**Kick-off memo: two-port wafer transfer module**

Our customer sorts and re-orients wafers between sealed pods before they enter a process tool. They need an equipment front end module: a clean cabinet with two load ports, a wafer robot and a pre-aligner. We'll build 60 a year.

**Wafers and pods**
- 300 mm wafers, up to 0.5 kg, in 25-slot pods of 9 kg. 200 mm wafers in pod inserts must also be carried and aligned.
- Ports follow SEMI E47.1, E57, E62 and E63, with the pod datum 900 mm above the floor.
- The ports open the pods and count the 300 mm wafers.
- Only a wafer's back may be touched.

**Performance**
- 300 wafers an hour from pod to pod, each one aligned.
- Placement within ±0.2 mm.
- Class 100 air at the wafer, at a higher pressure than the room.

**Site**
- At most 1.6 x 2.05 m on plan with its ports, 2.25 m high and 700 kg.
- One operator loads both pods by hand and mustn't have to walk round to the far side.
- A ceiling camera must see the robot and the aligner while they run.
- Room at 20 to 25 °C. The site supplies 220 V three-phase at 30 A, air at 5 bar and vacuum at -80 kPa.

**Safety and service**
- An emergency stop or an opened service door must stop the robot without dropping a wafer.
- The lockable main switch works with all doors shut, 0.6 to 1.9 m up (IEC 60204-1).
- A load port must come off whole.

**Our shop**
We build special machinery, with general machining and sheet-metal work. There will be no injection moulds or casting tools at this volume. Our small mills take plates up to about 0.5 m and our router up to about 1 m; anything longer must queue for the one portal mill.

**Design reasoning**

## What the wafers ask of the robot

The first slot lies 44 mm above the pod datum and the pitch is 10 mm, so wafers sit 944 to 1184 mm above the floor. The fork enters 3 mm below a wafer and leaves 3 mm above its slot. The lift must therefore cover at least 941 to 1187 mm.

At 300 wafers an hour, each transfer has 12 s. The heaviest loads from outside are a 9 kg pod on an undocked table and an operator leaning on it. The wafer itself weighs only 5 N, so stiffness and cleanliness decide the arm.

## Two ports, one robot axis

| Choice | Options | Decision |
|---|---|---|
| Ports | Side by side: two 470 mm plates put each pod at least 235 mm off the robot's axis, so the robot needs a track or a separately driven wrist. Opposite: 2 x 950 = 1900 mm long, which fits, but the operator must walk round. At 90° on adjacent sides. | 90°: both pod centrelines cross on the robot's axis |
| Arm | Telescopic slide: its open bearing tracks would run close to the wafer. Two folding links with enclosed belts. | Folding links |
| Clean air | Fan filter unit on the roof: best flow, but it blocks the camera. Units in two walls under a clear roof. | Wall units |
| Frame | Bolted profile: its grooves hold dust. Welded closed tube. | Welded tube |

The docked wafer centres lie 622 and 632 mm from the robot's axis, and the aligner's chuck 554 mm away in the rear left corner. Folded, the arm turns within a radius of 293 mm. The nearest obstacle is the front port's withdrawn wafer mapper at 350 mm, which leaves 57 mm.

## An arm that only moves radially

Both links are 194 mm long, and the wrist is 350 mm from the wafer's centre. Belts with 44 and 22 teeth couple elbow and wrist to the shoulder, so one motor moves the fork along a straight line:

- reach at 60° of link angle: 350 + 2 x 194 x sin 60° = 686 mm, against the 632 mm needed
- folded at 40° the other way: 350 - 2 x 194 x sin 40° = 101 mm

Turn and reach each use a 100 W servo, a 2:1 belt and a hollow 50:1 strain wave reducer. These reducers have very little backlash, and the grip's vacuum tube passes through them.

The lift travels 340 mm and takes the wafer from 908 to 1248 mm. Its 200 W servo drives a 10 mm lead ball screw: 0.64 N m x 2π / 0.010 m x 0.9 = 360 N. A brake holds it when power goes.

The fork is alumina, about five times as stiff as aluminium. With its glazed-on sole it is 3 mm thick at most. On entry its underside is 5.4 mm below the wafer, and the next wafer's top is about 9.2 mm below, so 3.8 mm remains between standard wafers. One of 0.5 kg, if all silicon, is 3.0 mm thick and leaves 10 - 3.0 - 5.4 = 1.6 mm, from which the tolerances of pod, fork and levelling are still to be taken. Three 10 mm vacuum cups hold 3 x 78.5 mm² x 0.08 N/mm² = 19 N.

A recess only as wide as a 300 mm wafer would end in a step 0.5 mm behind it, and a wafer lying nearer its pod's door would touch that step with its rim. So the recess runs back to 2 mm from the hand, 20 mm behind a centred wafer. This leaves the neck 2.2 mm thick. Under a 0.5 kg wafer its bending lowers the front cups by 5 N x (165 mm)² x 20 mm / (350 000 N/mm² x 96 mm⁴) = 0.08 mm, where a 3 mm neck would give 0.03 mm. The whole fork sags by about 0.3 mm, a tenth of the 3 mm by which it lifts a wafer clear.

## Opening a pod

A 16 mm cylinder moves the pod 70 mm to the wall with 100 N at 5 bar. Two keys then turn the pod's latches by 90°. One sliding rod drives both through 20 mm cranks. At 0.5 N m a latch it needs 1000 / (20 x cos 45°) = 71 N. The motor and M8 screw give 0.1 N m x 2π / 1.25 mm x 0.23 = 116 N.

The door retracts 35 mm and sinks 350 mm. The mapper's frame sinks with it and ends at least 11 mm below the datum, while the robot's hand passes 26 mm above the datum at the lowest slot. The air slides and the door's lift drive sit outside the clean room, under covers. The keys' motor rides on the door's back, under a cover of its own.

Cutting only the servos would leave the dock pushing with 100 N, and a trapped hand held. So the safety controller also switches a dump valve in the electrical bay, which vents both ports' air at every stop. Nothing falls, as the ports' air slides all run level. The robot's grip and the aligner are fed past this valve and keep their supply.

## Air through the walls

Between the sill and the top rail there are 400 mm, which take 398 mm high fan boxes within the walls. The two filter openings total 0.55 m². At 0.45 m/s they pass 0.25 m³/s, driven by five fans. Air leaves through the perforated floor, the base plate and slots in the doors. A small fan draws the robot's wear dust downward.

## What each piece is made of

| Pieces | Material | Process and what it asks |
|---|---|---|
| Posts, rails, bearers | Mild steel S235 | Sawn and welded; tapped tube walls are 5 to 8 mm thick |
| Corners, doors, panels | Steel DC01, 1.5 mm | Laser cut and folded; reliefs at the box corners |
| Roof, windows | Dissipative polycarbonate | Windows routed; the 1396 mm roof goes to the portal mill |
| Base plate, deck | Aluminium 6061-T6 | Routed |
| Port plates | Aluminium 6061-T6 | 1265 mm long, so portal milled |
| Links, joint hubs | Aluminium 7075-T6 | Links milled from plate, hubs turned |
| Joint posts | Stainless 304 | Turned, hollow for the vacuum tube |
| Fork and sole | Alumina | Fork machined green, fired and lapped; sole cut from tape and fired |
| Chuck, rest pins | PEEK; dissipative PEEK | Turned |
| Port table cover | ABS | Vacuum formed over a simple tool, with 3° of draft |

We buy motors, reducers, ball screws, guides, bearings, belts, air slides, filters, fans, sensors and switchgear.

## Building it from the floor up

1. Weld the frame and fit feet and castors.
2. Fit the base plate, then the electrical bay.
3. Build the robot's body and turret aside, lower them in and close the shells.
4. Lay floor and deck, then fit the arm, the hand and the aligner.
5. Fit the filter units and the skin's corners.
6. Build each port on a bench and bolt it on with six M8 screws.
7. Hang the doors, then fit panels and roof.

## Check against the brief

| Target | Verdict |
|---|---|
| Plan 1.6 x 2.05 m | Met: 1450 x 1850 mm over the door locks |
| Height 2.25 m | Met: 2010 mm |
| 700 kg | Estimated at 665 kg; to be weighed |
| Pod datum 900 mm, SEMI interfaces | Met in the nominal sizes; to be measured after levelling |
| 25 slots | Met: 908 to 1248 mm covers 941 to 1187 mm |
| Pods opened, 300 mm wafers counted | To be tested. The keys have 116 N for the 71 N needed, and the mapper's beam sweeps from about 30 to 300 mm above the datum, past all 25 slots |
| 200 mm wafers | Met for carrying and aligning: the fork's pads lie within the wafer, and the edge sensor sees radii of 64 to 160 mm. The mapper can't count them |
| Only the back touched | Met: alumina and PEEK carry the back, and the fork's step lies 20 mm behind a centred 300 mm wafer, out of its rim's reach |
| 300 an hour | To be tested. Turning 410° and reaching 486° at 180°/s take 5 s, which leaves 7 s for acceleration, lifting and aligning, and for each wafer's share of opening and changing the pods |
| ±0.2 mm | To be tested, once the errors of reducers, belts and aligner are summed |
| Class 100, overpressure | To be tested |
| One operator, no walk round | Met: the ports are on adjacent sides |
| Camera view | Met: the whole roof is clear |
| Stop without a dropped wafer | To be tested. Two contactors cut the servos, while the grip valve stays on the 24 V supply, which they don't switch |
| Main switch | Met: 740 mm up, where 600 to 1900 mm is allowed, in a recess of the rear door |
| Port comes off whole | Met: six M8 screws hold it as one unit, and its lines come off behind the lower cover |
| Site supplies, 20 to 25 °C | Met for the supplies: a 30 A main breaker, and 8 mm unions for air and vacuum. Servos and wall fans give 0.84 kW at their shafts, against 1.73 x 220 V x 30 A = 11.4 kW. Heat in the electrical bay is to be tested |

Three weak spots stay open:

- The wall units blow sideways and give no laminar downflow. That is the price of the camera's view, and the main risk to Class 100. If the particle count at the wafer fails, filter units must go into part of the roof, and we must ask the customer how much the camera has to see.
- The fork's vacuum tube bends tightly at the wrist and twists in the elbow, with no rotary union. It needs a life test, and a rotary union in whichever of the two joints it fails.
- The hooks that hold the pods have no position switches; their swing is timed. Each hook must get a switch at both ends of its swing before release.

design.py (build123d, millimetres) builds the pieces and their assembly, and ends with product, the parts list, where each made piece names the folder of its shop programs. Its other words: bodies: what moves as one, the first standing still; joins: how the copies of a body hold; joints: a tree, each at 0 in the pose drawn; stops: copies that meet at the end of a range; loops: pins that close a linkage; couples: gears, screws, belts and cables; cables: drawn only; order: each copy with the way it comes from, and how far; show: about six seconds of the product at work; carries: the load of its use; yearly: how many are made in a year; spec: the ratings, loads, sizes and flows of such a product; drives: what moves each axis; tools: tool points with their payload. Part 1 of 8:

FILE: design.py
"""Two-port EFEM: a clean cabinet with a radial wafer robot, a pre-aligner and two FOUP load ports at 90 degrees."""

from collections import defaultdict, namedtuple
from contextlib import contextmanager
from math import acos, asin, atan2, ceil, cos, degrees, hypot, pi, radians, sin, tan

from build123d import *

# The origin lies on the robot's axis, at the floor. Heights follow from the pod datum of 900

# ---------------------------------------------------------------- frame
TUBE, TUBE_WALL, TUBE_R = 80, 4, 10
RAIL_WALL, CROSSBAR_WALL, BEARER_WALL = 5, 6, 8  # a tapped wall is as thick as its screws
FRAME_X, FRAME_FRONT, FRAME_REAR = 445, -435, 855  # outer faces
FRAME_Z, FRAME_TOP, SILL_Z = 100, 2000, 1440
BASE_TOP = FRAME_Z + TUBE
FRAME_MID = (FRAME_FRONT + FRAME_REAR) / 2
INNER_X, INNER_FRONT, INNER_REAR = FRAME_X - TUBE, FRAME_FRONT + TUBE, FRAME_REAR - TUBE
END_RAIL, SIDE_RAIL = 2 * INNER_X, INNER_REAR - INNER_FRONT
CROSSBAR_Y = 340
BASE_T, BEARER_Y, BASE_SCREW_X = 20, 130, 275
GRILLE_HOLE, GRILLE_PITCH = 9, 11
DECK_TOP, DECK_T = 792, 12
DECK_FRONT, DECK_SCREW_X, DECK_BEARERS = 382, 325, (422, 735)
DECK_RAIL_END, DECK_RAIL_Z = 210, DECK_TOP - DECK_T - TUBE
DECK_RAIL_L, DECK_LEG_L, MITRE = INNER_REAR - DECK_RAIL_END, DECK_TOP - DECK_T - BASE_TOP, (0, 1, 1)
LINE_TRAY_X, LINE_TRAY_T = (1 - INNER_X, -265), 3
UPRIGHT_X, UPRIGHT_W, UPRIGHT_T = 222, 30, 15
UPRIGHT_IN = UPRIGHT_X - UPRIGHT_W / 2
TIE_T, SLIM_RAIL, TIE_Z = 12, 20, (1300, FRAME_TOP - TUBE)
SLIM_LENGTH, SLIM_THREAD = INNER_REAR - UPRIGHT_IN, 12
FOOT_AT, ROOF_SCREW_AT = (-30, -30), (-64, -64)  # from the frame's corner
CAP_T, CAP_PLAY, FOOT_PLATE, FOOT_PLATE_T = 20, 0.2, 150, 12
CASTER_AT, CASTER_STEM, CASTER_AXLE = (-93, -93), 12, (19, -52)
FLOOR_Z, FLOOR_T = 350, 2
FLOOR_X, FLOOR_Y, FLOOR_HOLE, FLOOR_PITCH = 360, 340, 20, 50
FLOOR_SCREW_X, FLOOR_SCREW_Y = (20, 340), 320

# ---------------------------------------------------------------- skin
SHEET, SKIN, SKIN_R, LIP = 1.5, 53, 30, 26
SKIN_TOP, ROOF_T = FRAME_TOP + SHEET, 6
CORNER_GAP, BEND_RELIEF = 0.25, 1  # at the corners of a folded box
PORT_BAY, REAR_LEG = 238, 95  # half the gap for a port; how far a rear corner wraps round its post
FRONT_LEG, SIDE_LEG = FRAME_X - PORT_BAY, -FRAME_FRONT - PORT_BAY
LEFT_BAY, RIGHT_BAY, REAR_BAY = (FRAME_REAR - REAR_LEG + PORT_BAY) / 2, (FRAME_REAR - REAR_LEG - PORT_BAY) / 2, FRAME_X - REAR_LEG  # half widths
LEFT_MID, RIGHT_MID = LEFT_BAY - PORT_BAY, RIGHT_BAY + PORT_BAY
DOOR_Z, DOOR_TOP, DOOR_GAP, DOOR_DEPTH, DOOR_SWING = 146, 1460, 3, 47, 105
DOOR_H, PANEL_Z = DOOR_TOP - DOOR_Z, DOOR_TOP + 6
PIVOT_X, PIVOT_Y = 13, 8  # from the bay's end and from the outer face
LEAF_SCREWS, KNUCKLE_SCREWS = (16, 30), [(4, 14), (4, 28)]
HINGE_Z = [DOOR_Z - s for s in LEAF_SCREWS] + [DOOR_TOP + s for s in LEAF_SCREWS]
LATCH_LIP_Z = HINGE_Z[::2]
STRAP_W, STRAP_T, STRAP_PIN, STRAP_PLAY, STRAP_SHOULDER = 20, 2.5, 8, 0.3, 3  # a slotted strap ends a door's swing
STRAP_LUG_L, STRAP_LUG_W, STRAP_LUG_H, STRAP_LUG_R = 120, 30, 50, 2
STRAP_ON_DOOR, STRAP_ON_FRAME = (-90, SHEET + STRAP_LUG_W / 2 - PIVOT_Y), (-210, 65)  # from the pivot
STRAP_Z = DOOR_Z + SHEET + STRAP_LUG_H
CORNER_Z, CORNER_TOP_Z = (FRAME_Z, 1497), (1497.5, SKIN_TOP)  # they part at the sills
LIP_Z, PORT_LIP_Z, HEADER_Z = [1505, 1960], 112, [1420, 1700, 1970]
PACKING_PLAY = 1.5  # round the screws of a strip as long as the uprights
LOCK_X, LOCK_Z, PANEL_HOLE = 50, 1000, 22.3
INTERLOCK_X, INTERLOCK_Y, MAGNET_Y, INTERLOCK_PITCH = 120, 13, -17.5, 78
INTERLOCK = (88, 25, 13)
PANEL_SCREW_X, PANEL_SCREW_Z, TONGUE, TONGUE_INSET = 80, 1488, 20, 20
WINDOW_Z, WINDOW_H, WINDOW_MARGIN, WINDOW_LAP = 1110, 480, 110, 15
STOP_X, STOP_Z, STOP_TRAVEL, GAUGE_Z, GAUGE = 311, 1440, 4, 1600, 31
FASCIA_X, LIGHT_Z, LIGHT_T, LIGHT_SCREW_X = 209, 1570, 21, 212
FILTER_Z, FILTER_H, FILTER_SCREW_Z, FAN_BOX_DEPTH = 1720, 398, 220, 126
FILTER_T, FILTER_FLANGE, FILTER_RIM, FILTER_EDGE = 50, 6, 20, FILTER_SCREW_Z + 10
GASKET_D, GASKET_GROOVE, GASKET_OUT, SEAL_CORNER = 4, (5.5, 2.8), 10, 10  # groove width and depth for 30% of squeeze
INLET_SEAL_W, INLET_SEAL_T, INLET_SEAL_IN = 6, 7, 10  # squeezed by a fifth
INLET_GAP = TUBE + SKIN - SHEET - FAN_BOX_DEPTH
FAN_PITCH, FAN_INLET, FAN_SCREWS, FAN_BOX_INLET = 300, 130, 196, (-70, -140)

# ---------------------------------------------------------------- electrical bay
BAY_T, LEDGE_T, BAY_FRONT, BAY_X = 4, 2, CROSSBAR_Y + TUBE / 2, 395
BAY_Z = BASE_TOP + BAY_T
BAY_H = DECK_RAIL_Z - BAY_Z
BAY_SCREWS = [(x, y) for x in (-385, 385) for y in (60, 350)]
PLATE_SCREWS = [(-340, 22), (340, 22)]
DIN_RAILS, DIN_LENGTH, DIN_SCREWS = [(-165, 420), (165, 420), (165, 220)], 320, [(-150, 0), (150, 0)]
DUCTS, DUCT_PITCH, DUCT_SCREWS = [(0, 330), (0, 110)], 9, [(-200, 0), (200, 0)]
SERVO_DRIVES, DRIVE_SCREWS = [(-297 + 54 * k, 220) for k in range(5)], [(0, -78), (0, 78)]
MANIFOLD, MANIFOLD_PLUG, COMPUTER, SAFETY_CONTROLLER = (58, 44, 48), (0, 30, 40), (220, 170, 75), (140, 84, 75)
CABLE_WINDOWS = [(-130, 45), (130, 45)]
COMPUTER_AT, COMPUTER_SCREWS = (-40, 255), [(-120, 0), (120, 0)]
AIR_PANEL_AT, AIR_PANEL_SCREWS = (-275, 250), [(-70, -25), (70, -25)]
REGULATOR_AT, MANIFOLD_AT, VACUUM_SWITCHES = (40, 120), (-40, 100), [(-60, 190), (-15, 190)]
REGULATOR_SCREWS, MANIFOLD_SCREWS, SWITCH_SCREWS = [(-27, 0), (27, 0)], [(-35, 0), (35, 0)], [(0, -20), (0, 20)]
DUMP_VALVE_AT, DUMP_VALVE, DUMP_VALVE_SCREWS = (-15, 38), (30, 36, 60), [(-21, 0), (21, 0)]  # vents the ports' air at every stop
GLAND_AT, UNIONS, PLUG_D, PLUG_X = (240, 200), [(-260, 360), (-220, 360)], 52, 120
HOST_AT, HOST_SOCKET = (130, 310), (15, 20)
SWITCH_BOX_X, SWITCH_BOX_Z = -215, DECK_RAIL_Z + TUBE / 2  # the handle is 0.6 to 1.9 m up, after IEC 60204-1
SWITCH_BOX_W, SWITCH_BOX_H, SWITCH_BOX_DEPTH, SWITCH_BOX_T = 150, 76, 78, 4
MAIN_SWITCH_AT, MAIN_SWITCH_D, MAIN_SWITCH_SCREWS, PADLOCK_Z = (-25, 0), 46, [(-24, -24), (24, 24)], 17
RESET_AT, RESET_DEPTH = (38, 0), 24
TRAY_W, TRAY_H, TRAY_DEPTH, TRAY_LAP, TRAY_WINDOW = 170, 120, 52.5, 5, (124, 68)
TRUNKING = {"Riser trunking": (25, 50, (230, 1395)), "Stop trunking": (10, 10, (265, 1405))}  # width, depth, heights
RISER_Y, STOP_RISER_Y = INNER_REAR + 23, FRAME_FRONT + 20
SAFETY_AT, SAFETY_SCREWS = (-125, 236), [(-50, -48), (50, 48)]
IO_AT, IO_BOARD = (166, 240), (120, 110)
IO_PLUGS = {"computer": (-38, 47), "supply": (-18, 47), "front port": (14, 47), "side port": (36, 47), "fan": (-53, 0), "grip": (53, 20)}
EARTH_AT, EARTH_SCREWS = (329, -347), [(-27, 0), (27, 0)]
DOOR_STUD_X, LUG_L = -50, 18  # from the pivot; earths a door
Gear = namedtuple("Gear", "width height depth poles pitch")
SWITCHGEAR = {
    "Main breaker": Gear(54, 85, 70, 3, 18),
    "Drive breaker": Gear(54, 85, 70, 3, 18),
    "Branch breaker": Gear(36, 85, 70, 2, 18),
    "Mains filter": Gear(54, 120, 90, 3, 18),
    "Contactor": Gear(45, 78, 95, 5, 9),
    "Power supply": Gear(60, 124, 125, 3, 9),
    "Terminal strip": Gear(94, 50, 48, 18, 5.2),
    "Fuse terminals": Gear(94, 50, 56, 15, 6.2),
}
AMPLIFIER, TERMINAL_Z = Gear(42, 146, 135, 3, 9), 22
RAIL_ROWS = [["Main breaker", "Drive breaker"] + ["Branch breaker"] * 2, ["Mains filter", "Contactor", "Contactor", "Power supply"], ["Terminal strip"] * 2 + ["Fuse terminals"]]
FOOT = 3  # of a bought device
BOARD_T, BOARD_LIFT, BOARD_INSET = 1.6, 8, 5

# ---------------------------------------------------------------- robot
BODY_D, SHELL_T, FLANGE_T, TOP_T, CAPS_T = 355, 1.5, 20, 12, 8
BODY_Z, BODY_H = BASE_TOP + FLANGE_T, 538
BODY_TOP = BODY_Z + BODY_H + TOP_T
LIFT_BEARING_Z = BODY_Z + BODY_H + 2  # the ball screw's floating bearing
LIFT_STROKE, LIFT_POSE, BUFFER_H = 340, 40, 15
MOUNT_R, MOUNT_ANGLES, MOUNT_DOWELS, MOUNT_SLOT = 158, (55, 165, 220, 290), (140, 320), 12
SHELL_SEAM, SHELL_SCREWS, SHELL_SWEEP, NOTCH_SWEEP, NOTCH_H = 70, (15, 90, 165), 179.8, 13, 30
ENTRY_LINES, ENTRY_PITCH, ENTRY_Z = (6, 4, 6, 4, 6), 7, 18
STAY_R, STAY_PIN = 156, 14
COLUMN_X, COLUMN_T, COLUMN_W, RAIL_EDGE = 104, 24, 156, 1
COLUMN_DOWELS, COLUMN_BOLTS = [(8, -70), (8, 70)], [(15, -35), (15, 35)]
HARNESS_RODS = [(-160, -14), (92, -132)]
HANGER_AT, HANGER_L, HARNESS_H, HARNESS_W, HARNESS_PINCH = (-40, -82), 75, 14, 16, 10
HARNESS_LINES = [(6, 18), (4, 25), (6, 32)]  # diameter, and distance from the rod
LIFT_SCREW_AT, TOP_BUFFER_AT, LOW_BUFFER_AT = (-77, 59), (77, 59), (75, 0)
CAP_X, CAP_Y, CAP_SCREWS = (108, 150), 55, [(140, -42), (140, 42)]
ROUND_CAP_SCREWS = [(-64, 76), (-90, 42)]
HATCH_ANGLE, HATCH_SCREWS = 25, [(-43, -100), (43, -100)]
DRIVE_ANGLE, DRIVE_CENTRES, DRIVE_Z, DRIVE_T = 45, 90, BODY_Z + 34, 20
DRIVE_PILLARS, RETAINER_PCD, LIFT_PULLEY_DOWN = [(36, -30), (36, 30), (129, -20), (129, 20)], 38, 29
CHEEK_X, CHEEK_T, CHEEK_H, CHEEK_BLOCKS, CHEEK_SCREW_Y = 80, 10, 153, (35, 120), 15
CHEEK_Z = BODY_Z + BUFFER_H + LIFT_POSE
TABLE_T = 15
TURN_Z, REACH_Z = CHEEK_Z + CHEEK_H + TABLE_T, 715  # the reducers' seats
REDUCER_H, REDUCER_PILOT, REDUCER_PCD, OUTPUT_PCD = 40, 54, 80, 50
MOTOR_CENTRES, BRIDGE_H, BRIDGE_SCREWS = 46, 30, [(0, -27), (0, 27)]
BELT_TRAVEL, MOTOR_PLATE_T = 3, 6  # a motor slides so far in its slots to tension the belt
OUTPUT_PILOT, PILOT_H, SLEEVE_HEAD, SLEEVE_SEAT, SLEEVE_BORE = 36, 2, 22, 8, 16
TURN_STOP_R, TURN_STOP_ANGLE, TURN_DOG_ANGLE = 60, 180, 260  # two pins meet 2 degrees past each end of the turn
TURRET_D, TURRET_BORE, TURRET_Z, TURRET_TOP, SPIGOT = 150, 144, TURN_Z + 2, 800, 12
TURRET_WALL = 4
TURRET_SCREWS = (55, 125, 235, 305)  # where a key reaches past the columns
LINK, SHOULDER_ANGLE, LINK_R, WRIST_R = 194, 40, 84, 42
UPPER_Z, UPPER_H, UPPER_LID, LINK_FLOOR = 810, 50, 8, 5
FORE_Z, FORE_H, FORE_LID = 872, 55, 3
UPPER_SEAM, WRIST_SEAM, WRIST_SEAM_R, WRIST_SEAM_END = 140, 145, 67, 100
UPPER_LID_SCREWS = [(u, s * v) for u, v in ((-56.5, 56.5), (30, 80), (130, 80)) for s in (-1, 1)]
ELBOW_LID_SCREWS = [(u, s * v) for u, v in ((185, 80), (LINK + 56.5, 56.5)) for s in (-1, 1)]
FORE_LID_SCREWS = [(u, s * v) for u, v in ((-54.5, 54.5), (60, 67)) for s in (-1, 1)]
WRIST_LID_SCREWS = [(105, -58), (105, 58)]
SHAFT_PCD, SHOULDER_PULLEY_PCD, POST_PCD, ELBOW_PCD, HAND_PCD = 22, 41, 36, 74, 48
BIG_TEETH, SMALL_TEETH, TEETH_W = 44, 22, 11
BIG_FLANGE, SMALL_FLANGE, BELT_FLANGE, PULLEY_SET_Z = 73, 39, 3, -6.5
IDLER_AT, IDLER_THROW, IDLER_FOOT, IDLER_FLATS = (80, 24), 3, 6, 5  # from the big pulley; takes up a belt of 560
UPPER_BELT_Z, FORE_BELT_Z = 835, 901  # where the pulleys' teeth begin
ELBOW_POST_Z, ELBOW_BEARING_Z, WRIST_BEARING_Z, JOINT_SPACER, JOINT_STACK, HUB_RELIEF = 820, 858, 885, 8, 32, 0.5
HAND_Z, HAND_H, HAND_LID, HAND_PILOT = 933, 24, 5, 40
HAND_W, HAND_L, HAND_REACH, WRIST_CAP_THREAD = 87, 178, 350, 24
HAND_LID_SCREWS = [(u, v) for u in (28, 172) for v in (-38.5, 38.5)]
FORK_ROOT, FORK_ROOT_W, FORK_SEAT, FORK_FEED = 135, 67, 12.6, 152
FORK_SCREWS = [(u, v) for u in (144, 168) for v in (-22, 22)]
FORK_W, FORK_SLOT, FORK_TIP, FORK_PADS = 120, 80, 30, [(-70, 0), (5, -47), (5, 47)]
FORK_T, SOLE_T, PAD_TOP = 3, 0.5, 2.4
PAD_D, PAD_CUP = 12, 10  # three cups hold a wafer with 19 N
CLAMP_T, FEED_Z = 8, 4.5
CLAMP_Z = FORK_SEAT + FORK_T
O_RING, O_RING_SEAT = (4, 1.5), (7.2, 1.15)  # bore and cord; diameter and depth, after ISO 3601-2
SHAFT_D, SHAFT_FLANGE, POST_FLANGE, POST_FLAT, HUB_D, HUB_LIP, ELBOW_FLANGE = 30, 8, 6, 9.5, 56, 36, 84
POST_D, POST_FOOT, POST_BORE, POST_THREAD, TUBE_WAY = 20, 45, 12, 7.5, 13
ELBOW_POST_L, WRIST_POST_L = FORE_BELT_Z + TEETH_W + 7 - ELBOW_POST_Z, WRIST_BEARING_Z + JOINT_STACK + 7 - FORE_Z - LINK_FLOOR
MOTOR_SEAT, RETAINER_T, HATCH_T, EXHAUST_PITCH = 6, 3, 3, 71.5
SLIP, TIGHT, PRESS, SEAM = 0.04, 0.01, 0.07, 0.3  # play of a spigot; grip of a bearing's seat, N7 or m5; grip of a press fit; gap between two lids
WIDE_SLIP, SHRINK = 0.12, 0.08  # H8/f7 on 144 and H7/u6 on 56
DOWEL_FIT, LEAD_IN = 0.02, 0.5  # a dowel's hole is reamed so much under to hold it, or over to slip on
WAFER_Z = HAND_Z + FORK_SEAT + PAD_TOP
TURN_RANGE, REACH_RANGE = [-70, 270], [-100, 5]
WAFER_KG, POD_KG, POD_DOOR_KG = 0.5, 9, 1.5  # a bonded wafer with margin; a full pod; its door

# ---------------------------------------------------------------- load port: origin on the docked wafers' axis at the datum, y toward the tool
DATUM, DOCK_OUT, DOCK_STROKE = 900, 187, 70
PORT_W, PORT_T, PORT_Z, PORT_BOLT_Z, SLEEVE = 470, 12, (-775, 490), (-750, -140, 450), 28
PORT_IN = DOCK_OUT - UPRIGHT_T - SHEET
PORT_OUT = PORT_IN - PORT_T
PINS, PIN_D, PIN_H = [(-115, 80), (115, 80), (0, -120)], 12, 13  # SEMI E57
PIN_BALL_Z, PIN_SHOULDER, PIN_BLEND, GROOVE_FLANK = 6, 15, 2, 45  # the pins' nose, SEMI E57
POD_DOOR_Y, POD_DOOR_Z, POD_DOOR_W, POD_DOOR_H, POD_DOOR_T = 166, 166.5, 365, 307, 12  # SEMI E62
KEY_X, DOOR_PINS = 129, [(-70, 105), (70, -105)]  # SEMI E62, seen from the robot
SLOTS, FIRST_SLOT, SLOT_PITCH = 25, 44, 10  # SEMI E47.1
TABLE_SIDE = [(207, PORT_OUT), (192, -278, 35), (120, -318, 15)]
COVER_Z, COVER_H, COVER_T, COVER_DRAFT, COVER_SCREW_X = -84, 68, 2.9, 3, 142  # a sheet of 4 thins to this wall
PORT_BASE_TOP, PORT_BASE_T, PORT_BASE_SCREW_X = -60, 12, 60
RIB_X, RIB_H, RIB_SCREW_Y, RIB_BOLT_Z = 175, 41, (-150, -10, 130), (10, 31)
DOCK_W, DOCK_Y, DOCK_T, SHUTTER_Y = 250, (-144, 123), 10, (-70, 151)  # from the pod's axis
DOCK_SCREWS, DOCK_BOLTS, SHUTTER_SCREW = [(0, 0)], [(-14, -28), (14, -28)], (0, 80)
SEAT_SENSORS, INFO_PADS = [(-103, 50), (103, 50), (17, -104)], [(x, y) for x in (-70, 70) for y in (-93, -120)]
SPARE_HOLES = [(12, [(-17, -104)]), (9, [(87, 35)]), (8, [(-30, -124), (30, -124)])]  # for cassette sensors and lock-out pins
PIN_COLLAR, PIN_SUNK, SHUTTER_T = 15, 2, 2
PIN_SCREW, PIN_RELIEF, PIN_KEY = 6, 2, 3  # thread, the round undercut behind it, hexagon socket
PIN_THREAD = DOCK_T - PIN_SUNK - PIN_RELIEF
WIPER_W, WIPER_T, WIPER_SET, WIPER_SCREWS = 160, 1, 3, [(-25, -5), (25, -5)]
HOOK_AT, HOOK_D, HOOK_SET_Z, HOOK_SCREWS = (0, 58), 16, -4, [(-11, 0), (11, 0)]
DOCK_RAIL_X, SADDLE_Y, SADDLE_Z, SADDLE_WEB = 80, (-60, 75), -47, 8
SADDLE_W, SADDLE_H, SADDLE_SUNK = 192, -DOCK_T - SHUTTER_T - SADDLE_Z, 19
TABLE_WINDOW, SHELF_WINDOW, SHELF_SUNK = (-130, 40), (80, 65), 6
DOCK_RAIL_Y, CYLINDER_Y, CYLINDER_Z, CYLINDER_SCREWS = -DOCK_STROKE / 2, -150, 20, [(-12, -10), (12, -90)]
PRESENCE_AT, PRESENCE_SCREWS = [(-152, -113), (152, -113)], [(0, -12), (0, 12)]
BUTTON_AT, BUTTON = (150, -255), (24, 18)
READER_AT, READER, READER_SCREWS = (0, -283), (140, 50), [(-78, 0), (78, 0)]
DOOR_DROP, DOOR_PULL, MAPPER_STROKE, MAP_FROM, MAP_TO = 350, 35, 80, 35, 305
LIFT_RAIL_X, LIFT_RAIL_Z, LIFT_BLOCKS = 60, -390, (-32, -92)
SHELF_Z, SHELF_T, CARRIAGE_T, SHELF_SCREW_X = -170, 12, 12, (-70, -40, 40, 70)
SHELF_TOP = SHELF_Z + SHELF_T
PORT_SCREW_X, SUPPORT_H, SUPPORT_L, SUPPORT_Z, SUPPORT_SCREWS = -120, 25, 24, (-558, -108), [(-26, 0), (26, 0)]
PORT_MOTOR_Z, PORT_MOUNT_SCREWS = -625, [(-28, 10), (28, 10)]
LIFT_STOP_X, LIFT_STOP_Y, LIFT_STOP_DEPTH, LIFT_STOP_SCREWS = 110, -14, 28, [(-14, -8), (14, -8)]
DOOR_SLIDE_AT, MAPPER_SLIDE_AT = (0, 77.5), (155, 60)
DOOR_ARM_W, DOOR_ARM_T, DOOR_ARM_SCREW_Z = 25, 33, (35, 85)
DOOR_COVER_X, DOOR_COVER_Y, DOOR_COVER_H, DOOR_SPACERS = (-167, 179), 148, 46, [(x, y) for x in (-150, 150) for y in (-130, 130)]
MAPPER_X, MAPPER_Y, MAPPER_Z, MAPPER_T, MAPPER_ARM_H = (189, 197), (252, 272), 326, 6, 30
MAPPER_FOOT_T, MAPPER_FOOT_SCREWS, MAPPER_BAR_SCREWS = 12, (-15, 15), [(193, 257), (193, 267)]
MAPPER_HEADS, MAPPER_HEAD_SCREWS, MAPPER_CLIPS = [(-99, 236), (99, 236)], [(0, 0), (0, 7)], [(x, 264) for x in (-82, 38, 158)]
AMPLIFIER_AT, AMPLIFIER_SCREWS = (237, -125), [(-11, 0), (11, 0)]
CRANK, KEY_ROD_Y, KEY_ROD_T, KEY_NUT_X, KEY_NUT_L, KEY_NUT_H = 20, 17, 4, 75, 20, 11
CRANK_HUB, CRANK_Z, CRANK_SET_Z, KEY_FLAT, KEY_SUNK, CUP_SUNK, CUP_THREAD = 18, (0.2, 9), 5, 3.5, 2, 3, 7.5
KEY_THROW = 2 * CRANK * sin(radians(45))
KEY_SPAN = KEY_THROW + KEY_NUT_L
KEY_SCREW_Y, KEY_SCREW_Z, KEY_CENTRES, KEY_BLOCK_T, KEY_BLOCK_H, KEY_LEAD = 48, 16, 45, 10, 28, 1.25
KEY_TURNS = int(360 * KEY_THROW / KEY_LEAD)  # degrees
LATCH_TORQUE = 500  # N mm that a pod's latch takes
KEY_SENSOR = (46, 10, 6)  # sees the key nut at both ends
KEY_NUT_SCREWS, KEY_TAIL_SCREWS, KEY_HEAD_SCREWS = [(0, -6), (0, 6)], [(5, -13), (5, 13)], [(5, -13), (5, 22)]
LOWER_COVER_X, LOWER_COVER_DEPTH, LOWER_COVER_Z = 200, 198, (-770, -85)
LOWER_COVER_SCREWS = [(x, z) for x in (-208, 208) for z in (-680, -170)]
LAMPS_Z, LAMP_SCREWS = 440, [(-150, 0), (150, 0)]
PORT_INLET, PORT_EARTH, LAMP_INLET, PORT_GROMMET, BOX_GROMMET = (104, -685), (140, -745), (-100, LAMPS_Z), 30, 12
PROTRUSION_AT, PROTRUSION_SCREWS = (-70, 362), [(-11, 10), (11, 10)]
PORT_BOARD_AT, PORT_BOARD, PORT_VALVES_AT = (0, -712), (160, 90), (135, -615)
PORT_SOCKETS = ["left presence", "right presence", "button", "reader", "dock", "keys", "cylinder", "slides", "mapper", "lamps", "protrusion", "valves", "bus"]
PORT_PLUGS = {name: (10 * k - 60, 28) for k, name in enumerate(PORT_SOCKETS)}
LOOP_FOOT, LOOP_END, LOOP_ROD_L, HOLDER_T = (-100, -32), (80, 24), 285, 8  # the lines hang between two holders
HOLDER_LINES = [10 + 6 * k for k in range(9)]

# ---------------------------------------------------------------- pre-aligner: origin on the chuck's axis, on the deck
CHUCK_AT, CHUCK_D, CHUCK_Z, CHUCK_T, CHUCK_PCD = (-235, 502), 40, 186, 8, 15
CHUCK_SHIFT, CHUCK_DROP, REST_PCD, REST_TOP = 6, 8, 64, 190
ALIGNER_X, ALIGNER_Y, ALIGNER_H, ALIGNER_BASE, ALIGNER_TOP, HOOD_T = (-91, 62), (-117, 200), 172, 8, 8, 1
ALIGNER_TOP_Z = ALIGNER_H - HOOD_T - ALIGNER_TOP
ALIGNER_SCREWS = [(x, y) for x in (-96.5, 67.5) for y in (-109, -97, 180, 192)]
ALIGNER_PILLARS = [(x, y) for x in (-80, 51) for y in (-106, 189)]
HOOD_SCREW_Y, HOOD_SCREW_DOWN = 83, 6
ALIGNER_INLET, HOOD_GROMMET = (HOOD_SCREW_Y, 26), 16
CHUCK_HUB, CHUCK_SET_Z, CHUCK_SUNK, SPINDLE_TAIL = 22, 5, 3.5, 8
HEAD_X, HEAD_Y, HEAD_Z, HEAD_H, HEAD_FLOOR, HEAD_LID = (-22, 37), (17, 200), 215, 27, 4, 3
HEAD_LID_SCREWS = [(x, y) for x in (-17.5, 32.5) for y in (21.5, 195.5)]
SENSOR_POST_Y, SENSOR_POST_SCREWS, SENSOR_POST_BORE = (165, 194), [(-8, 180), (23, 180)], (7.5, 180)
EDGE_SENSOR_Y, EDGE_SENSOR_H, EDGE_SLOT, EDGE_SCREWS = 112, 12.5, (8, 96), [(0, -54), (0, 54)]  # sees the rims of 150, 200 and 300 wafers
SHIFT_BLOCK_Y, SHIFT_WALL, SHIFT_FOOT, SHIFT_SCREW_AT, SHIFT_MOTOR_Y, SHIFT_STOP_X = 20, (45, 55), 8, (-50, 42), 105, -32
SHIFT_MOUNT_T, SHIFT_MOUNT_SCREWS, SHIFT_NUT_SCREWS = 8, [(-16, -4), (16, -4)], [(0, -8), (0, 8)]
HOME_SENSOR, HOME_AT, HOME_SCREW = (26, 12, 12), (-50, 34), -7  # sees the edge of the carriage's wall
SHIFT_RAIL_Y = 10
CHUCK_SLIDE_Z, HOUSING_Z, HOUSING_H, HOUSING_Y, HOUSING_WING = 112, 98, 42, (-20, 25), 6
UNION_SCREWS, SPINDLE_SPACER, HOUSING_SUNK = [(-11, -15), (11, 15)], 24, 15
ALIGNER_BOARD_AT, ALIGNER_BOARD, ALIGNER_VALVES_AT = (16, 134), (82, 92), (-15, -88)
ALIGNER_PLUGS = {"shift": (-36, 16), "spin": (-36, -16), "encoder": (-22, -41), "sensor": (-3, -41), "valves": (20, -41), "home": (-24, 41), "light": (-9, 41), "bus": (16, 41)}

# ---------------------------------------------------------------- catalogue sizes
PITCH = {2: 0.4, 3: 0.5, 4: 0.7, 5: 0.8, 6: 1, 8: 1.25, 12: 1.75, 16: 2}
CLEARANCE = {2: 2.4, 3: 3.4, 4: 4.5, 5: 5.5, 6: 6.6, 8: 9}
CAP_HEAD = {2: 3.8, 3: 5.5, 4: 7, 5: 8.5, 6: 10, 8: 13}
COUNTERBORE = {3: 6, 4: 8, 5: 10, 6: 11, 8: 15}
SOCKET = {2: 1.5, 3: 2.5, 4: 3, 5: 4, 6: 5, 8: 6}
SMALL_SOCKET = {3: 2, 4: 2.5, 5: 3}
BEARINGS = {"625": (5, 16, 5), "6000": (10, 26, 8), "6001": (12, 28, 8), "6004": (20, 42, 12), "6010": (50, 80, 16), "6202": (15, 35, 11)}
Guide = namedtuple("Guide", "rail_w rail_h length pitch seat block_w block_l height across along screw")
GUIDE_9 = Guide(9, 6.5, 70, 20, 3, 20, 40, 10, 15, 16, 3)
GUIDE_12 = Guide(12, 8, 150, 25, 3.5, 27, 45, 13, 20, 20, 3)
GUIDE_15 = Guide(15, 12.5, 520, 60, 7, 34, 57, 24, 26, 26, 4)
Slide = namedtuple("Slide", "width height table stroke holes screw bore")
DOOR_SLIDE = Slide(50, 30, 70, DOOR_PULL, [(-22, 0), (22, 0)], 5, 16)
MAPPER_SLIDE = Slide(40, 26, 60, MAPPER_STROKE, [(u, v) for u in (-20, 20) for v in (-13, 13)], 4, 12)
CHUCK_SLIDE = Slide(44, 20, 36, CHUCK_DROP, [(u, v) for u in (-10, 10) for v in (-18, 18)], 3, 12)
AIR_BAR, CYLINDER_BORE, CYLINDER_ROD = 5, 16, 6
REED_L, REED_T = 16, 3
CYLINDER_REEDS = [(-16 - REED_T, y, 26) for y in (-15, -15 - DOCK_STROKE)]
Servo = namedtuple("Servo", "side flange pilot pcd screw shaft shaft_l")
SERVO_40, SERVO_60 = Servo(40, 5, 30, 46, 4, 8, 25), Servo(60, 7, 50, 70, 5, 14, 30)
BallNut = namedtuple("BallNut", "screw_d body length flange pcd screw")
NUT_16, NUT_12, NUT_FLANGE = BallNut(16, 28, 43, 48, 38, 5), BallNut(12, 24, 35, 40, 32, 4), 10
STEPPER_PITCH, STEPPER_PILOT, GEAR_MOTOR_PITCH = 31, 22, 17  # NEMA 17
BELT_PITCH, BELT_W, BELT_T, BELT_LINE = 5, 9, 1.14, 0.57  # HTD 5M
PULLEY_HUB, PULLEY_H = 8, 20
SHAFT_NUT_H, COLLAR_H = 8, 4  # M12 x 1
CLINCH_HOLE = 5.4  # for a self-clinching nut M4

# ================================================================ features
CUT = Mode.SUBTRACT
UP, DOWN, LEFT, RIGHT, FRONT, BACK = (0, 0, 1), (0, 0, -1), (-1, 0, 0), (1, 0, 0), (0, -1, 0), (0, 1, 0)
CENTRE = [(0, 0)]
HANGING = (Align.CENTER, Align.CENTER, Align.MAX)


def about(width, middle=0):
    return middle - width / 2, middle + width / 2


def narrowed(span, margin):
    return span[0] + margin, span[1] - margin


def polar(radius, angle):
    return radius * cos(radians(angle)), radius * sin(radians(angle))


def ring(pcd, count, start=0):
    return [polar(pcd / 2, start + 360 * k / count) for k in range(count)]


def corners(along, across):
    return [(u, v) for u in about(along) for v in about(across)]


def shifted(points, *origins):
    return [(u + du, v + dv) for du, dv in origins for u, v in points]


def both_sides(side):
    """An outline that is symmetric about its second axis, from its right half."""
    return side + [(-u, *rest) for u, *rest in reversed(side)]


# A seat is a place on a face, its z pointing out of the metal. A hole and its screw share one.
def top(z, points=CENTRE):
    return [Pos(x, y, z) for x, y in points]


def bottom(z, points=CENTRE):
    return [Pos(x, y, z) * Rot(180, 0, 0) for x, y in points]


def front(y, points=CENTRE):
    return [Pos(x, y, z) * Rot(90, 0, 0) for x, z in points]


def back(y, points=CENTRE):
    return [Pos(x, y, z) * Rot(90, 180, 0) for x, z in points]


def right(x, points=CENTRE):
    return [Pos(x, y, z) * Rot(90, 90, 0) for y, z in points]


def left(x, points=CENTRE):
    return [Pos(x, y, z) * Rot(90, -90, 0) for y, z in points]


def rim(d, z, angles=TURRET_SCREWS):
    return [Rot(0, 0, a) * right(d / 2, [(0, z)])[0] for a in angles]


def prism(points, span, axis="Z", mode=Mode.ADD, taper=0):
    """Extrudes an outline of (u, v) or (u, v, corner radius): x, y along Z; y, z along X; x, z along Y."""
    plane, way = {"Z": (Plane.XY.offset(span[0]), UP), "X": (Plane.YZ.offset(span[0]), RIGHT), "Y": (Plane.XZ.offset(-span[0]), BACK)}[axis]
    with BuildSketch(plane) as section:
        Polygon(*[p[:2] for p in points], align=None)
        for u, v, radius in (p for p in points if len(p) == 3):
            fillet(section.vertices().sort_by_distance((u, v, 0))[0], radius)
    extrude(section.sketch, span[1] - span[0], dir=way, taper=taper, mode=mode)


def pad(x, y, z, r=0, at=CENTRE, mode=Mode.ADD):
    """Extrudes a rectangle between the given limits, once at each point."""
    with BuildSketch(Plane.XY.offset(z[0])) as section:
        with Locations(*shifted(at, (sum(x) / 2, sum(y) / 2))):
            RectangleRounded(x[1] - x[0], y[1] - y[0], r) if r else Rectangle(x[1] - x[0], y[1] - y[0])
    extrude(section.sketch, z[1] - z[0], mode=mode)


def pocket(x, y, z, r=0, at=CENTRE):
    pad(x, y, z, r, at, CUT)


def boss(d, z, at=CENTRE, mode=Mode.ADD):
    with BuildSketch(Plane.XY.offset(z[0])) as section:
        with Locations(*at):
            Circle(d / 2)
    extrude(section.sketch, z[1] - z[0], mode=mode)


def bore(d, z, at=CENTRE):
    boss(d, z, at, CUT)


def hexagon(flats, z, mode=Mode.ADD):
    with BuildSketch(Plane.XY.offset(z[0])) as section:
        RegularPolygon(flats / 2, 6, major_radius=False)
    extrude(section.sketch, z[1] - z[0], mode=mode)


def revolved(points):
    """Revolves an outline of (r, z) or (r, z, corner radius) about z."""
    with BuildSketch(Plane.XZ) as section:
        Polygon(*[p[:2] for p in points], align=None)
        for r, z, radius in (p for p in points if len(p) == 3):
            fillet(section.vertices().sort_by_distance((r, z, 0))[0], radius)
    revolve(section.sketch, Axis.Z)


def turned(start, *steps, hole=0):
    """A stepped shaft from z = start; each step is (diameter, z at which it ends)."""
    points, z = [(hole / 2, start)], start
    for d, end in steps:
        points += [(d / 2, z), (d / 2, end)]
        z = end
    revolved(points + [(hole / 2, z)])


def lead_in(*rims, size=LEAD_IN):
    """Chamfers the round edges about z that are given as (diameter, z)."""
    circles = edges().filter_by(GeomType.CIRCLE)
    chamfer([edge for edge in circles for d, z in rims if abs(2 * edge.radius - d) < 0.1 and abs(edge.arc_center.Z - z) < 0.01], size)


def relief(size, pitch):
    """The diameter of a thread's undercut, DIN 76."""
    return round(size - 1.6 * pitch, 1)


def wrap(wheels, z, mode=Mode.ADD):
    """Extrudes the outline that runs anticlockwise round circles (x, y, radius); one of negative radius presses it in."""
    pairs = zip(wheels, wheels[1:] + wheels[:1])
    normals = [degrees(atan2(y1 - y0, x1 - x0) - acos((r0 - r1) / hypot(x1 - x0, y1 - y0))) for (x0, y0, r0), (x1, y1, r1) in pairs]
    with BuildSketch(Plane.XY.offset(z[0])) as section:
        with BuildLine():
            arcs = []
            for (x, y, r), start, end in zip(wheels, normals[-1:] + normals, normals):
                sweep = (end - start) % (360 if r > 0 else -360)
                arcs.append(ThreePointArc(*shifted([polar(r, start + sweep * f) for f in (0, 0.5, 1)], (x, y))))
            for a, b in zip(arcs, arcs[1:] + arcs[:1]):
                Line(a @ 1, b @ 0)
        make_face()
    extrude(section.sketch, z[1] - z[0], dir=UP, mode=mode)


def lobe(r0, r1, centres, z, mode=Mode.ADD):
    """A link's outline round two circles, the second one out along x."""
    wrap([(0, 0, r0), (centres, 0, r1)], z, mode)


def lever(hub, width, tip, z):
    """A round hub with an arm whose round end is about the tip."""
    with BuildSketch(Plane.XY.offset(z[0])) as plan:
        Circle(hub / 2)
        SlotCenterPoint((tip[0] / 2, tip[1] / 2), tip, width)
        flanks = plan.edges().filter_by(GeomType.LINE)
        fillet(flanks.vertices().sort_by_distance((0, 0, 0))[:2], 3.5)
    extrude(plan.sketch, z[1] - z[0])


def beside(path, distance):
    """The open path that runs at a distance to the left of this one."""
    points = [Vector(p[:2]) for p in path]
    normals = [Vector(UP).cross(b - a).normalized() for a, b in zip(points, points[1:])]
    mitres = [(m + n) / (1 + m.dot(n)) for m, n in zip(normals[:1] + normals, normals + normals[-1:])]
    return [tuple(p + m * distance)[:2] for p, m in zip(points, mitres)]


def fold(path, t, span, axis="Z"):
    """Bent sheet that lies to the left of the path. The inside radius is t, or a corner's third number."""
    near, far = [p[:2] for p in path], beside(path, t)
    for k in range(1, len(path) - 1):
        a, b, c = (Vector(p[:2]) for p in path[k - 1 : k + 2])
        inside = path[k][2] if len(path[k]) == 3 else t
        turns_left = (b - a).cross(c - b).Z > 0
        near[k] += (inside + t if turns_left else inside,)
        far[k] += (inside if turns_left else inside + t,)
    prism(near + far[::-1], span, axis)


def box_fold(path, t, outside, axis="Z"):
    """A box's floor with two opposite walls. The bends end short of the corners; past a relief, the walls run on to a seam."""
    fold(path, t, narrowed(outside, 2 * t), axis)
    for k in (len(path) // 2 - 2, len(path) // 2):
        start, end = Vector(path[k]), Vector(path[k + 1])
        past_bend = (end - start).normalized() * (2 * t + BEND_RELIEF)
        wall = [start + past_bend * (k > 0), end - past_bend * (k + 2 < len(path))]
        fold([(p.X, p.Y) for p in wall], t, narrowed(outside, t + CORNER_GAP), axis)


def hood(x, y, z, t):
    """A sheet with four sides folded down."""
    for (a, b), outside, axis in ((x, y, "Y"), (y, x, "X")):
        box_fold([(b, z[0]), (b, z[1]), (a, z[1]), (a, z[0])], t, outside, axis)


def drill(seats, d, depth):
    with Locations(*seats):
        Cylinder(d / 2, depth, align=HANGING, mode=CUT)


def window(seats, width, height, depth, r=1):
    with BuildSketch(*[Plane(seat) for seat in seats]) as section:
        RectangleRounded(width, height, r)
    extrude(section.sketch, -depth, mode=CUT)


def slot(seats, size, depth):
    """For a screw that slides along the seat's x."""
    with BuildSketch(*[Plane(seat) for seat in seats]) as section:
        SlotCenterToCenter(BELT_TRAVEL, CLEARANCE[size])
    extrude(section.sketch, -depth, mode=CUT)


def tap(seats, size, depth):
    drill(seats, size, depth)


def clear(seats, size, depth):
    drill(seats, CLEARANCE[size], depth)


def counterbore(seats, size, depth, sunk=None):
    clear(seats, size, depth)
    drill(seats, COUNTERBORE[size], sunk or size)


def countersink(seats, size, depth):
    clear(seats, size, depth)
    with Locations(*seats):
        Cone(size / 2, 1.12 * size, 0.62 * size, align=HANGING, mode=CUT)


def tip_radius(teeth):
    return teeth * BELT_PITCH / (2 * pi) - BELT_LINE


def toothed(teeth, z, tip_round=0.5):
    """The rim of an HTD 5M pulley."""
    groove_r, groove_depth = 1.6, 2.1
    with BuildSketch(Plane.XY.offset(z[0])) as section:
        Circle(tip_radius(teeth))
        with PolarLocations(tip_radius(teeth) - groove_depth + groove_r, teeth):
            Circle(groove_r, mode=CUT)
        if tip_round:
            fillet(section.vertices(), tip_round)
    extrude(section.sketch, z[1] - z[0])


# ---------------------------------------------------------------- hole patterns that several pieces share
def rail_holes(guide):
    count = ceil(guide.length / guide.pitch - 0.5)
    return [guide.pitch * (k - (count - 1) / 2) for k in range(count)]


def slide_length(slide):
    return slide.table + slide.stroke + 20


def slide_feet(slide):
    return corners(slide_length(slide) - 10, slide.width - 14)


def lengthwise(points):
    """A pattern that runs along the first axis, laid along the second."""
    return [(v, u) for u, v in points]


def board_holes(size):
    return corners(size[0] - 2 * BOARD_INSET, size[1] - 2 * BOARD_INSET)


def servo_holes(servo):
    return ring(servo.pcd, 4 if servo.side > 40 else 2, 45)


def fan_places(bay):
    count = int(2 * bay // FAN_PITCH)
    return [(FAN_PITCH * (k - (count - 1) / 2), 0) for k in range(count)]


def fan_box_half(bay):
    return bay - LIP - 1


def filter_screws(bay):
    return [(k * (fan_box_half(bay) - 40), z) for k in (-1, 0, 1) for z in about(2 * FILTER_SCREW_Z)]


def lip_screws(bay):
    return [(PIVOT_X - bay, z) for z in LATCH_LIP_Z + LIP_Z] + [(bay - PIVOT_X, z) for z in LIP_Z]


def panel_screws(bay):
    return [(x, PANEL_SCREW_Z) for x in about(2 * (bay - PANEL_SCREW_X))]


def interlock_screws(bay, y):
    return [(x, y) for x in about(INTERLOCK_PITCH, INTERLOCK_X - bay)]


def floor_pillars(y):
    return [(side * x, y) for side in (-1, 1) for x in FLOOR_SCREW_X]


def robot_mounts(angles=MOUNT_ANGLES):
    return [polar(MOUNT_R, a) for a in angles]


# ================================================================ frame
def tube(length, wall=TUBE_WALL, height=TUBE, axis="X"):
    """A hollow section about the origin."""
    for inset, mode in ((0, Mode.ADD), (wall, CUT)):
        u, v, r = TUBE / 2 - inset, height / 2 - inset, TUBE_R - inset
        prism(both_sides([(u, -v, r), (u, v, r)]), about(length), axis, mode)


def wall_holes(bay, middle, z, width=TUBE, depth=RAIL_WALL):
    """Taps the rail whose underside is at z for what a door bay screws to it. Its outer face is -y."""

    def on_rail(points):
        return [(x + middle, h - z - TUBE / 2) for x, h in points if z < h < z + TUBE]

    lips = lip_screws(bay) + [(bay - PIVOT_X, h) for h in HINGE_Z]
    tap(front(-width / 2, on_rail(lips + panel_screws(bay))), 5, depth)
    if z > FRAME_Z and width == TUBE:
        tap(back(width / 2, on_rail(shifted(filter_screws(bay), (0, FILTER_Z)))), 5, depth)
    if z == SILL_Z:
        tap(bottom(-TUBE / 2, shifted(interlock_screws(bay, INTERLOCK_Y), (middle, -width / 2))), 4, depth)


def wall_rail(length, bay, middle, z, rearward=0):
    """A side rail that carries the bay's floor says which way along x the rear lies."""
    with BuildPart() as rail:
        tube(length, RAIL_WALL)
        wall_holes(bay, middle, z)
        if rearward:
            tap(top(TUBE / 2, [(rearward * (BAY_FRONT + y - FRAME_MID), INNER_X + TUBE / 2 - x) for x, y in BAY_SCREWS if x > 0]), 5, RAIL_WALL)
    return rail.part


def slim_rail(z):
    with BuildPart() as rail:
        pad(about(SLIM_LENGTH), about(SLIM_RAIL), about(TUBE))
        wall_holes(RIGHT_BAY, RIGHT_MID - UPRIGHT_IN - SLIM_LENGTH / 2, z, SLIM_RAIL, SLIM_THREAD)
    return rail.part


def make_post():
    with BuildPart() as post:
        tube(FRAME_TOP - FRAME_Z, axis="Z")
    return post.part


def make_front_rail():
    with BuildPart() as rail:
        tube(END_RAIL)
        drill(bottom(-TUBE / 2), 6, TUBE_WALL)  # vent for welding
    return rail.part


def make_left_rail():
    return wall_rail(SIDE_RAIL, LEFT_BAY, FRAME_MID - LEFT_MID, FRAME_Z, rearward=-1)


def make_left_sill():
    return wall_rail(SIDE_RAIL, LEFT_BAY, FRAME_MID - LEFT_MID, SILL_Z)


def make_left_top_rail():
    return wall_rail(SIDE_RAIL, LEFT_BAY, FRAME_MID - LEFT_MID, FRAME_TOP - TUBE)


def make_rear_rail():
    return wall_rail(END_RAIL, REAR_BAY, 0, FRAME_Z)


def make_rear_sill():
    return wall_rail(END_RAIL, REAR_BAY, 0, SILL_Z)


def make_rear_top_rail():
    return wall_rail(END_RAIL, REAR_BAY, 0, FRAME_TOP - TUBE)


def make_right_rail():
    return wall_rail(SIDE_RAIL, RIGHT_BAY, RIGHT_MID - FRAME_MID, FRAME_Z, rearward=1)


def make_right_sill():
    return slim_rail(SILL_Z)


def make_right_top_rail():
    return slim_rail(FRAME_TOP - TUBE)


def make_crossbar():
    with BuildPart() as bar:
        tube(END_RAIL, CROSSBAR_WALL)
        tap(top(TUBE / 2, floor_pillars(FLOOR_SCREW_Y - CROSSBAR_Y)), 6, CROSSBAR_WALL)
    return bar.part


def make_robot_bearer():
    height = TUBE - BASE_T
    with BuildPart() as bearer:
        tube(END_RAIL, BEARER_WALL, height)
        tap(top(height / 2, [(x, 0) for x in about(2 * BASE_SCREW_X)]), 8, BEARER_WALL)
    return bearer.part


def make_deck_bearer():
    with BuildPart() as bearer:
        tube(END_RAIL, BEARER_WALL)
        tap(top(TUBE / 2, [(x, 0) for x in about(2 * DECK_SCREW_X)]), 8, BEARER_WALL)
        tap(bottom(-TUBE / 2, shifted(PLATE_SCREWS, (0, BAY_FRONT - DECK_BEARERS[0]))), 4, BEARER_WALL)
    return bearer.part


def make_deck_rail():
    """Mitred to its leg, so that no tube stands open in the clean room."""
    with BuildPart() as rail:
        tube(DECK_RAIL_L, axis="Y")
        split(bisect_by=Plane((0, (TUBE - DECK_RAIL_L) / 2, 0), z_dir=MITRE), keep=Keep.TOP)
    return rail.part


def make_deck_leg():
    with BuildPart() as leg:
        tube(DECK_LEG_L, axis="Z")
        split(bisect_by=Plane((0, 0, (DECK_LEG_L - TUBE) / 2), z_dir=MITRE), keep=Keep.BOTTOM)
        drill(back(TUBE / 2), 6, TUBE_WALL)  # vent for welding
    return leg.part


def tie(length):
    with BuildPart() as bar:
        pad(about(length), (0, TIE_T), (0, TUBE))
    return bar.part


def make_front_tie():
    return tie(INNER_X - UPRIGHT_IN)


def make_side_tie():
    return tie(-INNER_FRONT - UPRIGHT_IN)


def make_port_upright():
    """Two of these are a port's mounting face, after SEMI E63."""

    def at(heights):
        return front(-UPRIGHT_T, [(0, z - FRAME_Z) for z in heights])

    with BuildPart() as upright:
        pad(about(UPRIGHT_W), (-UPRIGHT_T, 0), (0, FRAME_TOP - FRAME_Z))
        tap(at(DATUM + z for z in PORT_BOLT_Z), 8, UPRIGHT_T)
        tap(at([PORT_LIP_Z, *HEADER_Z]), 5, UPRIGHT_T)
        tap(back(0, [(x, LIGHT_Z - FRAME_Z) for x in about(2 * (UPRIGHT_X - LIGHT_SCREW_X))]), 4, UPRIGHT_T)
    return upright.part


def make_post_cap():
    """Takes an M16 lifting eye and one roof screw."""
    side = about(TUBE - 2 * TUBE_WALL - CAP_PLAY, -TUBE / 2)
    with BuildPart() as cap:
        pad(side, side, (0, CAP_T), TUBE_R - TUBE_WALL)
        tap(top(CAP_T, [FOOT_AT]), 16, CAP_T)
        tap(top(CAP_T, [ROOF_SCREW_AT]), 5, CAP_T)
    return cap.part


def make_foot_plate():
    with BuildPart() as plate:
        pad((-FOOT_PLATE, 0), (-FOOT_PLATE, 0), (0, FOOT_PLATE_T), TUBE_R)
        tap(bottom(0, [FOOT_AT]), 16, FOOT_PLATE_T)
        tap(bottom(0, [CASTER_AT]), CASTER_STEM, FOOT_PLATE_T)
    return plate.part

def make_base_plate():
    x, y0, y1 = INNER_X - 1, INNER_FRONT + 1, CROSSBAR_Y - TUBE / 2 - 1
    notch_x, notch_y = FOOT_PLATE - FRAME_X, -FLOOR_Y + 8
    air_slots = [(side * u, v) for side in (-1, 1) for u in (200, 250, 300) for v in (-230, 0)]
    grille = [(0, 0)] + [hole for k in (1, 2, 3) for hole in ring(2 * k * GRILLE_PITCH, 6 * k)]
    with BuildPart() as plate:
        prism([(-x, notch_y), (notch_x, notch_y, 8), (notch_x, y0), (x, y0), (x, y1), (-x, y1)], (0, BASE_T))
        bore(GRILLE_HOLE, (0, BASE_T), grille)  # guards the robot's exhaust fan
        window(top(BASE_T, air_slots), 24, 160, BASE_T, 10)
        counterbore(top(BASE_T, corners(2 * BASE_SCREW_X, 2 * BEARER_Y)), 8, BASE_T)
        tap(top(BASE_T, robot_mounts()), 8, BASE_T)
        bore(8 - DOWEL_FIT, (0, BASE_T), robot_mounts(MOUNT_DOWELS))
        tap(top(BASE_T, floor_pillars(-FLOOR_SCREW_Y)), 6, BASE_T)
        tap(top(BASE_T, shifted(SAFETY_SCREWS, SAFETY_AT) + shifted(EARTH_SCREWS, EARTH_AT)), 4, 10)
        tap(top(BASE_T, shifted(board_holes(IO_BOARD), IO_AT)), 3, 8)
    return plate.part


def make_floor_half():
    notch_x, notch_y, seam, opening = 344, 215, 0.5, BODY_D + 2
    grid = [(FLOOR_PITCH * (i + 0.5), FLOOR_PITCH * j) for i in range(7) for j in range(-6, 7)]
    with BuildPart() as floor:
        pad((seam, FLOOR_X), about(2 * FLOOR_Y), (0, FLOOR_T), 3)
        pocket((notch_x, FLOOR_X + 10), about(2 * notch_y), (0, FLOOR_T), 5)
        bore(opening, (0, FLOOR_T))
        bore(FLOOR_HOLE, (0, FLOOR_T), [p for p in grid if Vector(p).length > (opening + FLOOR_HOLE) / 2 + 5])
        clear(top(FLOOR_T, [(x, y) for x in FLOOR_SCREW_X for y in about(2 * FLOOR_SCREW_Y)]), 4, FLOOR_T)
    return floor.part


def make_deck():
    """Its origin is the middle of its front edge."""
    notch_x, notch_y = -326, (440 - DECK_FRONT, 675 - DECK_FRONT)  # for the aligner's lines
    with BuildPart() as deck:
        pad(about(END_RAIL - 2), (0, INNER_REAR - DECK_FRONT - 1), (0, DECK_T))
        pocket((-INNER_X - 10, notch_x), notch_y, (0, DECK_T), 5)
        counterbore(top(DECK_T, [(x, y - DECK_FRONT) for x in about(2 * DECK_SCREW_X) for y in DECK_BEARERS]), 8, DECK_T)
        tap(top(DECK_T, shifted(ALIGNER_SCREWS, (CHUCK_AT[0], CHUCK_AT[1] - DECK_FRONT))), 4, DECK_T)
    return deck.part


# ================================================================ skin
def corner_sheet(leg_x, leg_y, span, port_x=False, port_y=False):
    """Wraps the frame's corner, the post toward -x and -y, between two heights over the floor. Each leg ends in a lip for a door or a port."""
    x, y = SHEET + UPRIGHT_T * port_y, SHEET + UPRIGHT_T * port_x
    path = [(x, -leg_y - LIP), (x, -leg_y), (SKIN, -leg_y), (SKIN, SKIN, SKIN_R - SHEET), (-leg_x, SKIN), (-leg_x, y), (-leg_x - LIP, y)]
    with BuildPart() as corner:
        fold(path, SHEET, span)
        for face, lip, leg, port in ((back, y, leg_x, port_x), (right, x, leg_y, port_y)):
            along = -leg - (PORT_BAY - UPRIGHT_X if port else PIVOT_X)
            clear(face(lip, [(along, z) for z in ([PORT_LIP_Z, *HEADER_Z] if port else HINGE_Z + LIP_Z) if span[0] < z < span[1]]), 5, SHEET)
            if port and span == CORNER_Z:
                clear(face(lip, [(along, DATUM + z) for z in PORT_BOLT_Z]), 8, SHEET)
        if span == CORNER_TOP_Z:  # the panels' tongues pass over the lips
            pocket((-leg_x - LIP, -leg_x - DOOR_GAP), (0, SHEET), (FRAME_TOP, SKIN_TOP))
            pocket((0, SHEET), (-leg_y - LIP, -leg_y - DOOR_GAP), (FRAME_TOP, SKIN_TOP))
        elif port_y:
            drill(right(SKIN, [(STOP_X - FRAME_X, STOP_Z)]), PANEL_HOLE, SHEET)
    return corner.part


def make_rear_corner():
    return corner_sheet(REAR_LEG, REAR_LEG, CORNER_Z)


def make_left_corner():
    return corner_sheet(FRONT_LEG, SIDE_LEG, CORNER_Z, port_x=True)


def make_right_corner():
    return corner_sheet(SIDE_LEG, FRONT_LEG, CORNER_Z, port_x=True, port_y=True)
